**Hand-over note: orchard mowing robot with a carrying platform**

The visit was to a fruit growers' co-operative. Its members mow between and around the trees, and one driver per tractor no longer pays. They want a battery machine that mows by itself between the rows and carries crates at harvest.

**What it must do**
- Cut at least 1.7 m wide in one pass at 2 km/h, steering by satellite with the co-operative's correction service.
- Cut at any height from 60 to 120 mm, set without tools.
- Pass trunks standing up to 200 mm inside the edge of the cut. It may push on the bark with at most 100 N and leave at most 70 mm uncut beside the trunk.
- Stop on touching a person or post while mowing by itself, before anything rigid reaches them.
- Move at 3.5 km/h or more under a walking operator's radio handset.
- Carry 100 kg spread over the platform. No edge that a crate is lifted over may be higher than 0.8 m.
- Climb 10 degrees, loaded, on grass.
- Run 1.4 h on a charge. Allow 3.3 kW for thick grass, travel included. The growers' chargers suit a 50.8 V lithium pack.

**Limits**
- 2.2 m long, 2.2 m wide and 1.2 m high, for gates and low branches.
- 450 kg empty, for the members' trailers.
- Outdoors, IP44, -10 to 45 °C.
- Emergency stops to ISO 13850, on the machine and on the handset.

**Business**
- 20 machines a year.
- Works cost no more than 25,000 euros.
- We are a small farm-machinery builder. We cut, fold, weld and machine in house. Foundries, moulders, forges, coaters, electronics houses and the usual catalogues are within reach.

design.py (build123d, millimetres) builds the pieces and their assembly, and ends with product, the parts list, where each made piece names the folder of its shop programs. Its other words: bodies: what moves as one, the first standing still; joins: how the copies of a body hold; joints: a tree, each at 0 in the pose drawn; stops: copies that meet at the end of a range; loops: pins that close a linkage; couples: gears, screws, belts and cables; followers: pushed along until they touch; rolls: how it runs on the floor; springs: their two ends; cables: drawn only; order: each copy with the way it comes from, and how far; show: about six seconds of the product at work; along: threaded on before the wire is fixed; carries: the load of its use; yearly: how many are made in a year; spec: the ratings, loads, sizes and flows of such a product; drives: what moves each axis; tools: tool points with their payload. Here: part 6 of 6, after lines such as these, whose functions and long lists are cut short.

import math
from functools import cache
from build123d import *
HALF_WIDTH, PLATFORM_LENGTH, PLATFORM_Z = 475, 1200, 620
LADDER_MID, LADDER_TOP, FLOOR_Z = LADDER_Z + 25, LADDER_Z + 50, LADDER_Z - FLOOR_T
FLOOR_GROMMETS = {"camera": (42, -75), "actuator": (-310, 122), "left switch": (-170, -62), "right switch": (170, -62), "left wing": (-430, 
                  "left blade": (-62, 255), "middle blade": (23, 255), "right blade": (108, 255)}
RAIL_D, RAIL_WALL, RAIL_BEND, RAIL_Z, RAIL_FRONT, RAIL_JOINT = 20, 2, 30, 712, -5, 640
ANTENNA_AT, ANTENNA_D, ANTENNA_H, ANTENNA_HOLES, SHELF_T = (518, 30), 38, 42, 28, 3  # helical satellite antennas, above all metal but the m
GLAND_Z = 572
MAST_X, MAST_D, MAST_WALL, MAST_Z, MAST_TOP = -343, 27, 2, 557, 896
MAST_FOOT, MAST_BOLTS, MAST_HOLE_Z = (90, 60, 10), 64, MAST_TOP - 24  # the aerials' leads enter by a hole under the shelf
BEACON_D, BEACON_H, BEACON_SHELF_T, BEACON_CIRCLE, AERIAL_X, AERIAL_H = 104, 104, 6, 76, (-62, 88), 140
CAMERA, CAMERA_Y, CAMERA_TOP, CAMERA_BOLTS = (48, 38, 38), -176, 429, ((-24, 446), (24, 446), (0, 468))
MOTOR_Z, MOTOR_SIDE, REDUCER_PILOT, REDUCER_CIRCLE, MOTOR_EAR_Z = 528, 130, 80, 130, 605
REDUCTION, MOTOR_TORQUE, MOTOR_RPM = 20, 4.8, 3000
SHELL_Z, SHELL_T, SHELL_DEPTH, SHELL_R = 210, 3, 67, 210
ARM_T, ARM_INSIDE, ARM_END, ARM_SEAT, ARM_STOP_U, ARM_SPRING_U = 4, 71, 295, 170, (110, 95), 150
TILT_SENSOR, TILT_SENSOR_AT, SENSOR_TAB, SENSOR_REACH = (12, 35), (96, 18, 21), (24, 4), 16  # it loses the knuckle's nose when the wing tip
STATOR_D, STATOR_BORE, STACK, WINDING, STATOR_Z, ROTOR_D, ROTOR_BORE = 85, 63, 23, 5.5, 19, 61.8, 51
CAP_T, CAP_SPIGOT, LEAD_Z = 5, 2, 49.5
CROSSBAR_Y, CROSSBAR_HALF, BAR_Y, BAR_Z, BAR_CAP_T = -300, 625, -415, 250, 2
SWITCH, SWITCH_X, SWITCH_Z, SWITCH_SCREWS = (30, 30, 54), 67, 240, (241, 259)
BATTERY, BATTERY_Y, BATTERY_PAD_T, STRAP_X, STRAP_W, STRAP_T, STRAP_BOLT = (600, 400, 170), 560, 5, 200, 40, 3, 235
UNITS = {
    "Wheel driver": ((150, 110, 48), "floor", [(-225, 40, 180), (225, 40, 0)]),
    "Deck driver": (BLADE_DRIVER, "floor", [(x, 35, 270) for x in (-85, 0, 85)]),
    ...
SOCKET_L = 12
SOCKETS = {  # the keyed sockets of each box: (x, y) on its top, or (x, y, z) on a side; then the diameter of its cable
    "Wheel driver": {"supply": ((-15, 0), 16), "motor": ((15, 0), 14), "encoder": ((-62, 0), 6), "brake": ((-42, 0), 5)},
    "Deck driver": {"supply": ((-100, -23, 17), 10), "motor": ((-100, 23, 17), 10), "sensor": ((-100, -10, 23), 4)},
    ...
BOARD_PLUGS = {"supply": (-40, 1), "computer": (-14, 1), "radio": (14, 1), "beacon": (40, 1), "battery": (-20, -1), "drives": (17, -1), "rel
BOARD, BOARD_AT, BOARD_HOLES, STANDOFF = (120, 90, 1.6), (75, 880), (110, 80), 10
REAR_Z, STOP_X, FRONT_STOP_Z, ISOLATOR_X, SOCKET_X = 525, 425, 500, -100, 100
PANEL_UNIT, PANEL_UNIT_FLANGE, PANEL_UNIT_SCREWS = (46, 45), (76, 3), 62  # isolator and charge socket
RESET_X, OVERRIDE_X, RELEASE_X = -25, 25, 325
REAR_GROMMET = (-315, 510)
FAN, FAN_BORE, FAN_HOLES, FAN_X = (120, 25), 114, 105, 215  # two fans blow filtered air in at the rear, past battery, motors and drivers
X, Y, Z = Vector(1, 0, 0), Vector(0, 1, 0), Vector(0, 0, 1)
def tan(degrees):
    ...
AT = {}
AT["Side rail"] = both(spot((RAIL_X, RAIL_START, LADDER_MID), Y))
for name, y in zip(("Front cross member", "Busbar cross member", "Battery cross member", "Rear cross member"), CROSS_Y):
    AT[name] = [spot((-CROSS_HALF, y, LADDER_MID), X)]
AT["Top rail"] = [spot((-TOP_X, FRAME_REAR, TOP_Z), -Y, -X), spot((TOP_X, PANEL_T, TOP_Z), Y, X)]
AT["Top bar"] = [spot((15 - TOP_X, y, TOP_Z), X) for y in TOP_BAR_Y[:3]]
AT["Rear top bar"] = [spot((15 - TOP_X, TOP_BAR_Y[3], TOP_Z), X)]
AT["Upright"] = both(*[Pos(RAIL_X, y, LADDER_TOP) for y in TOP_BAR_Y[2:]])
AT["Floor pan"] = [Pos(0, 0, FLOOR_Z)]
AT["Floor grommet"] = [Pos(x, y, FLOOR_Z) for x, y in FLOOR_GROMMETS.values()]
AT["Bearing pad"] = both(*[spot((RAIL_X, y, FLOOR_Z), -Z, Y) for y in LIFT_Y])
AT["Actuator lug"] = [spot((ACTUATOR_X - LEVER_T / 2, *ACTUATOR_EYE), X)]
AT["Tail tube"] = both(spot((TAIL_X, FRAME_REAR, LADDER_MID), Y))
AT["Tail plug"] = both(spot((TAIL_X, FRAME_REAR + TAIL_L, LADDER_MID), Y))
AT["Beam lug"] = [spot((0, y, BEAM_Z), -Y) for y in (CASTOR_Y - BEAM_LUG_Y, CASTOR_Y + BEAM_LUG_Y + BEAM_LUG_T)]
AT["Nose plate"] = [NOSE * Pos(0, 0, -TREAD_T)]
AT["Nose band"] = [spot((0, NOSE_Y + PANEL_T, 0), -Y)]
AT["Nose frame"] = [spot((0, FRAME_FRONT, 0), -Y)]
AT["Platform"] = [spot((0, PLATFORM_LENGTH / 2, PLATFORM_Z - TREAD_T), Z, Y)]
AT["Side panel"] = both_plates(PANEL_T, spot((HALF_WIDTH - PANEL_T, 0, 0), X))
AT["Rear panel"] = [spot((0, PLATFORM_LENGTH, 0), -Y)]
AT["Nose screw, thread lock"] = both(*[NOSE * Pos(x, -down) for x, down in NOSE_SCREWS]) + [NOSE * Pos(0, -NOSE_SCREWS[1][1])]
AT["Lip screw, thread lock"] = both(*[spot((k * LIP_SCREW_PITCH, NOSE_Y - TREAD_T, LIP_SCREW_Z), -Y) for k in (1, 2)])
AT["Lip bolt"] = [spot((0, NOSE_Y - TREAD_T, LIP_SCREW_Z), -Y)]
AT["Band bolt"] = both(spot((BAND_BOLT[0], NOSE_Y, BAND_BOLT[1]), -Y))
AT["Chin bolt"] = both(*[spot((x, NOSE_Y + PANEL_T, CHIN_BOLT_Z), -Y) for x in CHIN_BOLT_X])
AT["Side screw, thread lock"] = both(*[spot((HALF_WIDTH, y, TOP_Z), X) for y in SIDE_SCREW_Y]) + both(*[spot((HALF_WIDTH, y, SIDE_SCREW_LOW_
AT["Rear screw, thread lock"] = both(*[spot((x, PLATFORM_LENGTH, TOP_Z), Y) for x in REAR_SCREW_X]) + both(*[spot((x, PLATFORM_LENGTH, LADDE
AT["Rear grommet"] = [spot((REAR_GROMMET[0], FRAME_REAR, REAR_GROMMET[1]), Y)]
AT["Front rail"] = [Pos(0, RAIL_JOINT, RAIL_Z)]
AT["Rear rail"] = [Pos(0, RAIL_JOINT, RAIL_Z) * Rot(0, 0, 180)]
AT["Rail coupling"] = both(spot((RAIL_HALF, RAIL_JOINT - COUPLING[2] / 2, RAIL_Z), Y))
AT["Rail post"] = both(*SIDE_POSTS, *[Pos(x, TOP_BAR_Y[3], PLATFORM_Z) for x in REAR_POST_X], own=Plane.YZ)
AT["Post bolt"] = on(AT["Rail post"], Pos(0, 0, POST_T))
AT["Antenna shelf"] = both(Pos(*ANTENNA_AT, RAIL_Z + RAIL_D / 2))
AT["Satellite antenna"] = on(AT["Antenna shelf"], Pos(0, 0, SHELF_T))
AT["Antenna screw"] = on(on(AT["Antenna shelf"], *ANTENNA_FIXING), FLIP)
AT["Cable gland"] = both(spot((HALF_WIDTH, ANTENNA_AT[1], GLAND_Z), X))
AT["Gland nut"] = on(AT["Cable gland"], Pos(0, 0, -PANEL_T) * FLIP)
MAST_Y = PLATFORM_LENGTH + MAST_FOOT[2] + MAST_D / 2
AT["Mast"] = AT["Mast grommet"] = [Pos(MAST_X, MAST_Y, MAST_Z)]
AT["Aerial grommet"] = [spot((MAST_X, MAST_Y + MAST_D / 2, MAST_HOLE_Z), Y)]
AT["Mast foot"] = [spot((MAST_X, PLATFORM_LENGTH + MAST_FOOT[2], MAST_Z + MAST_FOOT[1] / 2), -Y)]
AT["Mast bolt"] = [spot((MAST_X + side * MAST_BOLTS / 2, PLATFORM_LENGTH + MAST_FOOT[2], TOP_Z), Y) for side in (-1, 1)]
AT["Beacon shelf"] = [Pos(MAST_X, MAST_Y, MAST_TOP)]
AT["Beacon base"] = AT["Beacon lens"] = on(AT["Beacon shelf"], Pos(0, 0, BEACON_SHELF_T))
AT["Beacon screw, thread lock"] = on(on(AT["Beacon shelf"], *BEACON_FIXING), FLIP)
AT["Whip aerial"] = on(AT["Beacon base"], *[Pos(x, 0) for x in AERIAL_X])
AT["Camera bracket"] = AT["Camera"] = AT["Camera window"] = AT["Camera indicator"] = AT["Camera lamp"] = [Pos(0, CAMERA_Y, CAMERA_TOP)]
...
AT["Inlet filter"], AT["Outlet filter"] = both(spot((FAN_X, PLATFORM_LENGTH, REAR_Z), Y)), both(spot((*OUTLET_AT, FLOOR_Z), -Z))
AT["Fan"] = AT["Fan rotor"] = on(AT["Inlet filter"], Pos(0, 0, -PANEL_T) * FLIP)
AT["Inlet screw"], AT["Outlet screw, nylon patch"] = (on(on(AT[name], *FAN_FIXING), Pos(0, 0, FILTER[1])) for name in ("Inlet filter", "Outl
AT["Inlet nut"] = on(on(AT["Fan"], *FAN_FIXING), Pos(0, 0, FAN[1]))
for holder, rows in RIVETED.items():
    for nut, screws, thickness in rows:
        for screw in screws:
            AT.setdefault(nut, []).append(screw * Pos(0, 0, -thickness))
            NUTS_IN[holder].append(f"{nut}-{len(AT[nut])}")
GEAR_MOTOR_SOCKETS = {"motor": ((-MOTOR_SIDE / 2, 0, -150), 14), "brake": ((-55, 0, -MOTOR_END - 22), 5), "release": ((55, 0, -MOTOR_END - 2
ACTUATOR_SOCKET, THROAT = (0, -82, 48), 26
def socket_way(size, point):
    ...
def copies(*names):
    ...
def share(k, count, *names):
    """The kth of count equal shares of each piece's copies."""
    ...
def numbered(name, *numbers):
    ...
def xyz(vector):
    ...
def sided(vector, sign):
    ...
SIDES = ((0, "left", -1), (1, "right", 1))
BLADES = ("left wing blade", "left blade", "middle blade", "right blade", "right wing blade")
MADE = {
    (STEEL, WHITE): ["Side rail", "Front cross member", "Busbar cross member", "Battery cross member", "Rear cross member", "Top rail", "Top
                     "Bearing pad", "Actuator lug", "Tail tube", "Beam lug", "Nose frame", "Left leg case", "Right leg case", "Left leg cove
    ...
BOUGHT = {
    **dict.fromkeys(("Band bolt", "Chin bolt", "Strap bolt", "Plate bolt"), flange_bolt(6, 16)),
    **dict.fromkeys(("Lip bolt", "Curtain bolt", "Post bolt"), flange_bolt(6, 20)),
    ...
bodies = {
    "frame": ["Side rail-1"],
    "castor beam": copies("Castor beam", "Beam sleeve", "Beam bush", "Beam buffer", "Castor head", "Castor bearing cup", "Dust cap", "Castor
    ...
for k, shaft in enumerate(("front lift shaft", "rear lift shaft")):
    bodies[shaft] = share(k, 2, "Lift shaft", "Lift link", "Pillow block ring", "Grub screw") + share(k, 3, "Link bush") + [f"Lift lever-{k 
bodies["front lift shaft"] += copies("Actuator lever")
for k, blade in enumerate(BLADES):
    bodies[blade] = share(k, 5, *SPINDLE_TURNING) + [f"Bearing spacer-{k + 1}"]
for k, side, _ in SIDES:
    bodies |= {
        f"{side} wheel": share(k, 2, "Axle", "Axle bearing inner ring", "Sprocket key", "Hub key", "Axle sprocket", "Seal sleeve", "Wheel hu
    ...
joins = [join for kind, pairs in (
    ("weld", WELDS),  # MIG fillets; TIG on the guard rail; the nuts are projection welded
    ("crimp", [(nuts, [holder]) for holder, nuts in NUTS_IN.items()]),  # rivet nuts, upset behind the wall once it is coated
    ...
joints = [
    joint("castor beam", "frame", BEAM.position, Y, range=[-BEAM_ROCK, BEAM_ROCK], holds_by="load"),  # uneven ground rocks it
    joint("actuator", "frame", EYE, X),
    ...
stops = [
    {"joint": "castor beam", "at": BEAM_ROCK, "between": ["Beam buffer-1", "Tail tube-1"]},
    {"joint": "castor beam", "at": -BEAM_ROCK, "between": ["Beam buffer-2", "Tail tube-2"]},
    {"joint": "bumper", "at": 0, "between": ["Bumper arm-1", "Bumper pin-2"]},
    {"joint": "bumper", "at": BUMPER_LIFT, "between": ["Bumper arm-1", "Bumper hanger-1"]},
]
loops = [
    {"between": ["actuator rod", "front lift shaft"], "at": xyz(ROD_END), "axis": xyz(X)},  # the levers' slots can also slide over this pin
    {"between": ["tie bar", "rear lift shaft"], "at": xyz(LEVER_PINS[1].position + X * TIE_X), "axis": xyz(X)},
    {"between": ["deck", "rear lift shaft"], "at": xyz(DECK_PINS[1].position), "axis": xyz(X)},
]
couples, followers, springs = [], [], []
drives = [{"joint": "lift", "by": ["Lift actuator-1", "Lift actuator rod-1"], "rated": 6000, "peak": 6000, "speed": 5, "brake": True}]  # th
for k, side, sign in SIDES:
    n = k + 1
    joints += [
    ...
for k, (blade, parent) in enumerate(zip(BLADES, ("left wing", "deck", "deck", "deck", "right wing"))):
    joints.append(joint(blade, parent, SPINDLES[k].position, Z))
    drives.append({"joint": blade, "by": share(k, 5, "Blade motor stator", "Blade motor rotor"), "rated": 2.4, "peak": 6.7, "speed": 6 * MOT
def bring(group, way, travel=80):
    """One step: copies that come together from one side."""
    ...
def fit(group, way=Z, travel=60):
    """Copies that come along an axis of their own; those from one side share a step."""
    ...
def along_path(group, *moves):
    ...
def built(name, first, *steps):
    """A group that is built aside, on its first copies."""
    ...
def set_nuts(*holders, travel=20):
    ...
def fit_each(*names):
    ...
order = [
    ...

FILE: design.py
    *[step for k, _, sign in SIDES for step in along_path([f"Gland nut-{k + 1}"], X * (-60 * sign), Y * 30, Z * 120)],
    *built("rear panel", "Rear panel-1", set_nuts("Rear panel-1"), fit_each("Inlet filter", "Inlet screw"), *[bring(share(k, 2, "Fan", "Fan rotor"), -Y) for k in (0, 1)], fit("Inlet nut")),
    *along_path(["@rear panel"], Y * 45, Z * 250), *fit_each("Rear screw, thread lock", "Rear grommet"),
    *[step for k in (0, 1) for step in bring(share(k, 4, "Stop button", "Stop button head"), Y)], *fit(numbered("Stop button nut", 1, 2)),
    *bring(copies("Isolator", "Isolator knob"), Y), *fit_each("Charge socket", "Socket screw, thread lock"),
    *[step for name, (head, _) in PANEL_CONTROLS.items() for step in bring(copies(name, head), Y)], *fit("Panel nut", Z, 50),
    *fit("Platform"),
    *built("guard rail", "Front rail-1", fit("Rail coupling"), bring("Rear rail", Y), bring("Rail post", -Z), fit_each("Antenna shelf", "Satellite antenna", "Antenna screw")),
    *bring(["@guard rail"], Z), *fit("Post bolt", Z, 30),  # with these bolts out and the antennas unplugged, rail and platform lift off and lay battery, drivers and board open
    *built("mast", "Mast-1", bring("Mast foot", -Y), fit("Beacon shelf"), fit("Mast grommet", -Z), fit("Aerial grommet"),
           bring(copies("Beacon base", "Beacon lens"), Z), fit_each("Beacon screw, thread lock", "Whip aerial")), *bring(["@mast"], Y), *fit("Mast bolt"),
    *[step for k, _, sign in SIDES for step in bring(share(k, 2, "Rim", "Tyre"), X * sign, 200)], *fit("Wheel bolt"),
    *bring(copies("Handset case", "Handset top", "Handset stop", "Handset knob", "Handset strap"), Z, 150),
]



def port(unit, socket_name, k=0):
    """The mouth of a socket on the kth copy of a box."""
    kind = "Deck driver" if unit == "Wing driver" else unit
    size, (point, _) = BATTERY if kind == "Battery" else UNITS[kind][0], SOCKETS[kind][socket_name]
    return (AT[unit][k] * Pos(Vector((*point, size[2])[:3]) + socket_way(size, point) * SOCKET_L)).position


def rise(point, z):
    return [point, Vector(point.X, point.Y, z)]


def drop(point, z):
    return rise(point, z)[::-1]


def level(z, *corners):
    return [Vector(x, y, z) for x, y in corners]


def plug(name, out=25):
    """From a plug at the board's edge out of its hood."""
    x, edge = BOARD_PLUGS[name]
    mouth = Vector(BOARD_AT[0] + x, BOARD_AT[1] + edge * (BOARD[1] / 2 - 3), PLATE_Z + STANDOFF + BOARD[2] + 2.5)
    return [mouth, mouth + Y * (edge * out)]


def up_from(name, z):
    return [plug(name)[0], *rise(plug(name)[1], z)]


def floor_hole(name, above, below):
    return [Vector(*FLOOR_GROMMETS[name], z) for z in (above, below)]


# Clips, ties and the plugs on the cables' ends are left out
def cable(d, finish, *runs):
    """Each run is (body, corners), bent round its corners and clipped to that body; between runs the cable hangs free."""
    through = []
    for body, corners in runs:
        corners = [Vector(corner) for corner in corners]
        ways = [(b - a).normalized() for a, b in zip(corners, corners[1:])]
        points = [(corners[0], ways[0])]
        for corner, before, after in zip(corners[1:], ways, ways[1:]):
            reach = BEND_RADIUS * d * tan(before.get_angle(after) / 2)
            points += [(corner - before * reach, before), (corner + after * reach, after)]
        through += [[body, xyz(point), xyz(way)] for point, way in points + [(corners[-1], ways[-1])]]
    return {"d": d, "finish": finish, "through": through}


def lead(d, *corners, finish="black rubber"):
    return cable(d, finish, ("frame", corners))


def arch(d, z, start, end, *corners, finish="black rubber"):
    return lead(d, *rise(start, z), *level(z, *corners), *drop(end, z), finish=finish)


def forward(z, x):
    """The signal trunk: along the right rail past the battery, and forward between the wheel motors."""
    return level(z, (SIGNAL_X, 800), (SIGNAL_X, 335), (x, 335))


def rear_hole(x, z, y):
    return Vector(REAR_GROMMET[0] + x, y, REAR_GROMMET[1] + z)


def control_back(x):
    return Vector(x, PLATFORM_LENGTH - 47, REAR_Z)


def front_stop_back(k, out=0):
    return (AT["Stop button"][2 + k] * Pos(0, 0, -47 - out)).position


# Supply rails
# 50.8 V, 200 A: battery > main fuse > isolator > contactor > busbar block, on 35 mm2; the charge socket goes to the battery's protected port.
#   Block > two wheel drivers (80 A fuses, 10 mm2) > wheel motors, with their encoders and 24 V brakes on the same drivers.
#   Block > three deck and two wing drivers (25 A fuses, 2.5 mm2) > blade motors (17 A), with Hall sensors and thermistor in the motor's cable.
#   Each driver's cable also carries CAN, the stop line, the two enable channels and 24 V for its logic and brake.
# 24 V, 20 A: fused tap before the contactor > converter > controller board (5 A), computer (3 A), two fans (1 A each) and safety relay (10 A).
#   Relay's instant contacts > block > lift driver > actuator (5 A) and its potentiometer; board > drives bus, beacon, radio receiver, battery's CAN.
# 5 V and 24 V from the computer: the camera and the satellite receiver, whose antennas are fed by their leads.
# Stop circuit, category 1: four stop buttons (the front two in one loop), both bumper switches and the radio's stop contacts > safety relay.
#   Its instant contacts cut the lift's supply and the stop line: the drivers brake the wheels, and the blades within 1.3 s, into the battery.
#   2 s later its delayed contacts drop the contactor and, by the board, the drivers' enable channels. Without 24 V the spring brakes close.
#   The button on the rear panel, or the handset's, resets it. While the key or the handset's override is held, the bumper switches are muted,
#   the blades stay off and the robot can creep back. The T-handle opens both brakes for towing.
# Each wing's tilt sensor lies in the stop line of that wing's driver, which brakes the blade when the wing is tipped up.
BEND_RADIUS, SIGNAL_X, RED, GREY = 3.4, 320, "red rubber", "light grey plastic"
ISOLATOR_STUDS = [Vector(ISOLATOR_X + side * 12, PLATFORM_LENGTH - PANEL_UNIT[1], REAR_Z - 10) for side in (1, -1)]
CHARGE_STUD, CONTACTOR_IN, CONTACTOR_OUT = Vector(SOCKET_X, PLATFORM_LENGTH - PANEL_UNIT[1], REAR_Z), port("Contactor", "in"), port("Contactor", "out")
CAMERA_LEAD_Z = FLOOR_Z - 9
ANTENNA_LEAD = [(x, ANTENNA_AT[1], z) for x, z in ((ANTENNA_AT[0], GLAND_Z), (ANTENNA_AT[0], 612), (HALF_WIDTH, 660), (ANTENNA_AT[0], 705), (ANTENNA_AT[0], RAIL_Z + RAIL_D / 2 + SHELF_T))]  # tied to the post


def up_the_mast(x, y, z):
    """From the rear panel into the mast's open foot; x, y and z keep the three leads apart."""
    return [rear_hole(x, z, PLATFORM_LENGTH - 60), rear_hole(x, z, MAST_Y + y), Vector(MAST_X + x, MAST_Y + y, MAST_Z - 12)]


cables = [
    lead(11, port("Battery", "plus"), *drop(port("Main fuse", "in"), port("Battery", "plus").Z), finish=RED),
    lead(11, *rise(port("Main fuse", "out"), 560), (ISOLATOR_STUDS[0].X, 1030, 560), ISOLATOR_STUDS[0] - Y * 40, ISOLATOR_STUDS[0], finish=RED),
    lead(11, ISOLATOR_STUDS[1], (ISOLATOR_STUDS[1].X, CONTACTOR_IN.Y, CONTACTOR_IN.Z), CONTACTOR_IN, finish=RED),
    lead(11, CONTACTOR_OUT, *level(CONTACTOR_OUT.Z, (-320, CONTACTOR_OUT.Y), (-320, 760)), *level(565, (-320, 600), (-320, 330)), *drop(port("Busbar block", "plus"), 565), finish=RED),
    lead(11, port("Battery", "minus"), *level(540, (-150, 812), (-335, 812), (-335, 720)), *level(565, (-335, 600), (-335, 310)), *drop(port("Busbar block", "minus"), 565)),
    lead(8, CHARGE_STUD, CHARGE_STUD - Y * 40, *level(555, (SOCKET_X, 1020), (-40, 900), (-40, 835)), port("Battery", "charge")),
    arch(4, 575, port("Contactor", "tap"), port("Converter", "plus"), finish=RED),
    lead(4, port("Battery", "tap"), *drop(port("Converter", "minus"), port("Battery", "tap").Z)),
    lead(5, *rise(port("Converter", "board"), 577), *up_from("supply", 577)[::-1]),
    arch(5, 595, port("Converter", "computer"), port("Computer", "supply")),
    arch(5, 574, port("Converter", "relay"), port("Safety relay", "supply")),
    lead(5, *up_from("computer", 584), *drop(port("Computer", "board"), 584)),
    lead(5, *up_from("radio", 535), *drop(port("Radio receiver", "board"), 535)),
    lead(5, port("Battery", "bus"), port("Battery", "bus") + Y * 22, plug("battery", 22)[1], plug("battery")[0]),
    lead(5, *up_from("relay", 560), *drop(port("Safety relay", "board"), 560)),
    lead(7, plug("drives", 30)[0], *rise(plug("drives", 30)[1], 548), *level(548, (SIGNAL_X + 10, 808), (SIGNAL_X + 10, 328)), *drop(port("Busbar block", "bus"), 548)),
    arch(5, 602, port("Safety relay", "coil"), port("Contactor", "coil")),
    arch(5, 571, port("Safety relay", "radio"), port("Radio receiver", "stop")),
    arch(5, 560, port("Computer", "receiver"), port("Satellite receiver", "computer")),
    lead(5, *rise(port("Safety relay", "front stops"), 562), *level(562, (310, 800), (310, 345), (-4, 345), (-4, 70), (-290, 70)), *[front_stop_back(0, out) + Z * 3 for out in (40, 0)]),
    lead(5, *[front_stop_back(k, out) - Z * 3 for k, out in ((0, 0), (0, 40), (1, 40), (1, 0))]),  # from the left front button to the right one
    lead(6, *rise(port("Safety relay", "block"), 583), *level(583, (SIGNAL_X + 10, 800), (SIGNAL_X + 10, 322)), (150, 322, 560), *drop(port("Busbar block", "relay"), 560)),
    *[lead(5, *rise(port("Safety relay", name), 609), (x + 90, 1040, 609), control_back(x) - Y * 24 + Z * 14, control_back(x)) for name, x in (("reset", RESET_X), ("override", OVERRIDE_X))],
    lead(6, *rise(port("Busbar block", "lift"), 545), (-15, 126, 545), (-35, 122, 474), *drop(port("Lift driver", "supply"), 474)),
    lead(5, *up_from("beacon", 545), *level(545, (40, 1135), (-290, 1135)), *up_the_mast(0, -6, -4), (MAST_X, MAST_Y - 6, MAST_TOP + BEACON_SHELF_T)),
    lead(5, *rise(port("Computer", "camera"), 576), (SIGNAL_X + 5, 950, 576), *forward(576, 42), *floor_hole("camera", 576, CAMERA_LEAD_Z - 8), (0, -125, CAMERA_LEAD_Z), (0, CAMERA_Y + CAMERA[1] / 2, CAMERA_LEAD_Z)),
    cable(6, "black rubber", ("frame", [*rise(port("Lift driver", "motor"), 478), *floor_hole("actuator", 478, 382), (-240, 150, 382)]),
          ("actuator", [(AT["Lift actuator"][0] * Pos(ACTUATOR_SOCKET) * Pos(0, -SOCKET_L - out, ahead)).position for out, ahead in ((22, 30), (22, 0), (0, 0))])),
]
for x, z, y, start, aerial in ((-4, 4, 3, port("Radio receiver", "aerial"), AERIAL_X[0]), (4, 4, 3, port("Computer", "aerial"), AERIAL_X[1])):
    cables.append(lead(3, *rise(start, 570 + x), *level(570 + x, (-60, 1140), (-280, 1140)), *up_the_mast(x, y, z), *level(MAST_HOLE_Z + x / 2, (MAST_X + x / 4, MAST_Y), (MAST_X + x / 4, MAST_Y + 30)),
                       (MAST_X + aerial, MAST_Y, MAST_TOP - 14), (MAST_X + aerial, MAST_Y, MAST_TOP)))

for k, side, sign in SIDES:
    def here(*corners):
        return [sided(corner, sign) for corner in corners]

    def motor_port(name, way=-1):
        return (AT["Wheel motor"][k] * Pos(GEAR_MOTOR_SOCKETS[name][0]) * Pos(way * SOCKET_L, 0)).position

    def in_arm(*corners):
        return here(*[(KNUCKLE * Pos(corner)).position for corner in corners])

    block_port, driver_port, stop, fan = port("Busbar block", f"{side} wheel"), port("Wheel driver", "supply", k), control_back(sign * STOP_X), (AT["Fan"][k] * Pos(0, 0, FAN[1])).position
    wing_block, wing_ports = port("Busbar block", f"{side} wing"), sorted((port("Wing driver", name, k) for name in SOCKETS["Deck driver"]), key=lambda point: point.Y)
    hole, inward, release = SPINDLES[4 * k] * Pos(0, 0, LEAD_Z), X * -sign, control_back(RELEASE_X) + Z * (3 * sign)
    (u, v, z), face = TILT_SENSOR_AT, CROSSBAR_FACE - 5
    cables += [
        lead(16, block_port, (block_port.X, 150, block_port.Z), (block_port.X, driver_port.Y, 528), *drop(driver_port, 528)),
        lead(14, *rise(port("Wheel driver", "motor", k), MOTOR_Z), motor_port("motor"), finish="orange rubber"),
        lead(6, *rise(port("Wheel driver", "encoder", k), 492), motor_port("encoder") - Y * 60, motor_port("encoder")),
        lead(5, *rise(port("Wheel driver", "brake", k), 488), motor_port("brake") - Y * 22, motor_port("brake")),
        lead(5, release, *level(release.Z, (RELEASE_X, 346), (motor_port("release", 1).X, 346)), motor_port("release", 1)),  # a Bowden wire in its sheath
        lead(5, *rise(port("Safety relay", f"{side} stop"), 583), (stop.X, 1000, 583), stop - Y * 50, stop),
        lead(4, *rise(port("Converter", f"{side} fan"), 545), (-190, 975, 545 + 5 * k), (-175, 1110, 545 + 5 * k), *([(-130, 1120, 580), (150, 1120, 580)] if k else []), fan - Y * 22, fan),
        lead(5, *rise(port("Satellite receiver", side), 564 + 6 * k), (170, 985, 564 + 6 * k), (SIGNAL_X + 15, 950, 564 + 6 * k), *forward(564 + 6 * k, 8 + 20 * k), (8 + 20 * k, ANTENNA_AT[1], 564 + 6 * k), *here((300, ANTENNA_AT[1], GLAND_Z), *ANTENNA_LEAD), finish=GREY),
        cable(5, "black rubber", ("frame", [*rise(port("Safety relay", f"{side} switch"), 554 + 5 * k), *forward(554 + 5 * k, 16 + 8 * k), (16 + 8 * k, FLOOR_GROMMETS[f"{side} switch"][1], 554 + 5 * k), *floor_hole(f"{side} switch", 554 + 5 * k, 385)]),
              ("bumper", here((190, -130, 295), (228, -215, 226), (228, -298, 226), (200, face, 226), (140, face, BAR_Z), (SWITCH_X + SWITCH[0] / 2, face, BAR_Z)))),
        cable(10, "black rubber", ("frame", [wing_block, *here((430, wing_block.Y, wing_block.Z)), *floor_hole(f"{side} wing", wing_block.Z, 395)]),
              (f"{side} wing", [wing_ports[2] + inward * 30, wing_ports[2]])),
        cable(10, "white rubber", (f"{side} wing", [wing_ports[0], wing_ports[0] + inward * 45, (hole * Pos(85, 0)).position + inward * 68, (hole * Pos(85, 0)).position, (hole * Pos(STATOR_D / 2 - 3, 0)).position])),
        cable(4, "black rubber", (f"{side} wing", [*in_arm((u + TILT_SENSOR[1], v, z), (ARM_END - 12, v, z), (ARM_END - 12, 55, z), (ARM_END - 70, 130, -4)), wing_ports[1] + inward * 85, wing_ports[1]])),
    ]
for k, blade in enumerate(BLADES[1:4]):
    block_port, driver_port, motor_end, hole = port("Busbar block", blade), port("Deck driver", "supply", k), port("Deck driver", "motor", k), SPINDLES[k + 1] * Pos(0, 0, LEAD_Z)
    over_deck = [(0, 440, SHELL_Z + LEAD_Z)] if k == 1 else [*level(SHELL_Z + LEAD_Z, *[((k - 1) * 95, y) for y in (440, 520)]), (hole * Pos(170, 0)).position]
    cables += [
        lead(10, block_port, block_port - Y * 50, driver_port + Y * 25, driver_port),
        cable(10, "black rubber", ("frame", [motor_end, motor_end + Y * 15, (motor_end.X, 205, 446), *floor_hole(blade, 446, 395)]), ("deck", [*over_deck, (hole * Pos(STATOR_D / 2 - 3, 0)).position])),
    ]


product = {
    "name": "Orchard mowing robot with two wing decks",
    "yearly": 20,
    "pieces": {**{name: {"folder": name.lower().replace(" ", "_"), "material": material, "finish": finish} for (material, finish), names in MADE.items() for name in names}, **BOUGHT},
    "bodies": bodies,
    "joins": joins,
    "joints": joints,
    "stops": stops,
    "loops": loops,
    "couples": couples,
    "followers": followers,
    "springs": springs,
    "drives": drives,
    "rolls": {"along": xyz(-Y), "wheels": [[f"{side} {wheel}", f"{tyre}-{k + 1}"] for wheel, tyre in (("wheel", "Tyre"), ("castor wheel", "Castor tyre")) for k, side, _ in SIDES]},
    "tools": [{"on": "Platform-1", "at": [0, PLATFORM_LENGTH / 2, PLATFORM_Z], "payload_kg": 100}],
    "carries": [{"on": ["Platform-1"], "newtons": 1000}],
    "cables": cables,
    "order": order,
    "show": [
        {"move": {"lift": round(0.8 * ROD_STROKE), **{blade: 360 for blade in BLADES}}, "seconds": 1.2},
        {"move": {"roll": 300, "left wing swing": 45, **{blade: 1080 for blade in BLADES}}, "seconds": 1.2, "steady": True},
        {"move": {"roll": 600, "left wing swing": 0, "right wing swing": 45, **{blade: 1800 for blade in BLADES}}, "seconds": 1.2, "steady": True},
        {"move": {"roll": 900, "right wing swing": 0, "left wing float": 12, **{blade: 2520 for blade in BLADES}}, "seconds": 1.2, "steady": True},
        {"move": {"roll": 965, "left wing float": 0, "right contact": 20, **{blade: 2880 for blade in BLADES}}, "seconds": 0.6},
        {"move": {"roll": 800, "right contact": 0, "lift": 0}, "seconds": 1},
    ],
    # The drivers outside the body, the sensors and the switches are sealed; the tape in the body's seams is left out
    "spec": {"grams": 400_000, "volts": 50.8, "watts": 3300, "run_hours": 1.4, "ip": 44, "use": "vehicle, outdoor", "celsius": [-10, 45], "rpm": MOTOR_RPM},
}
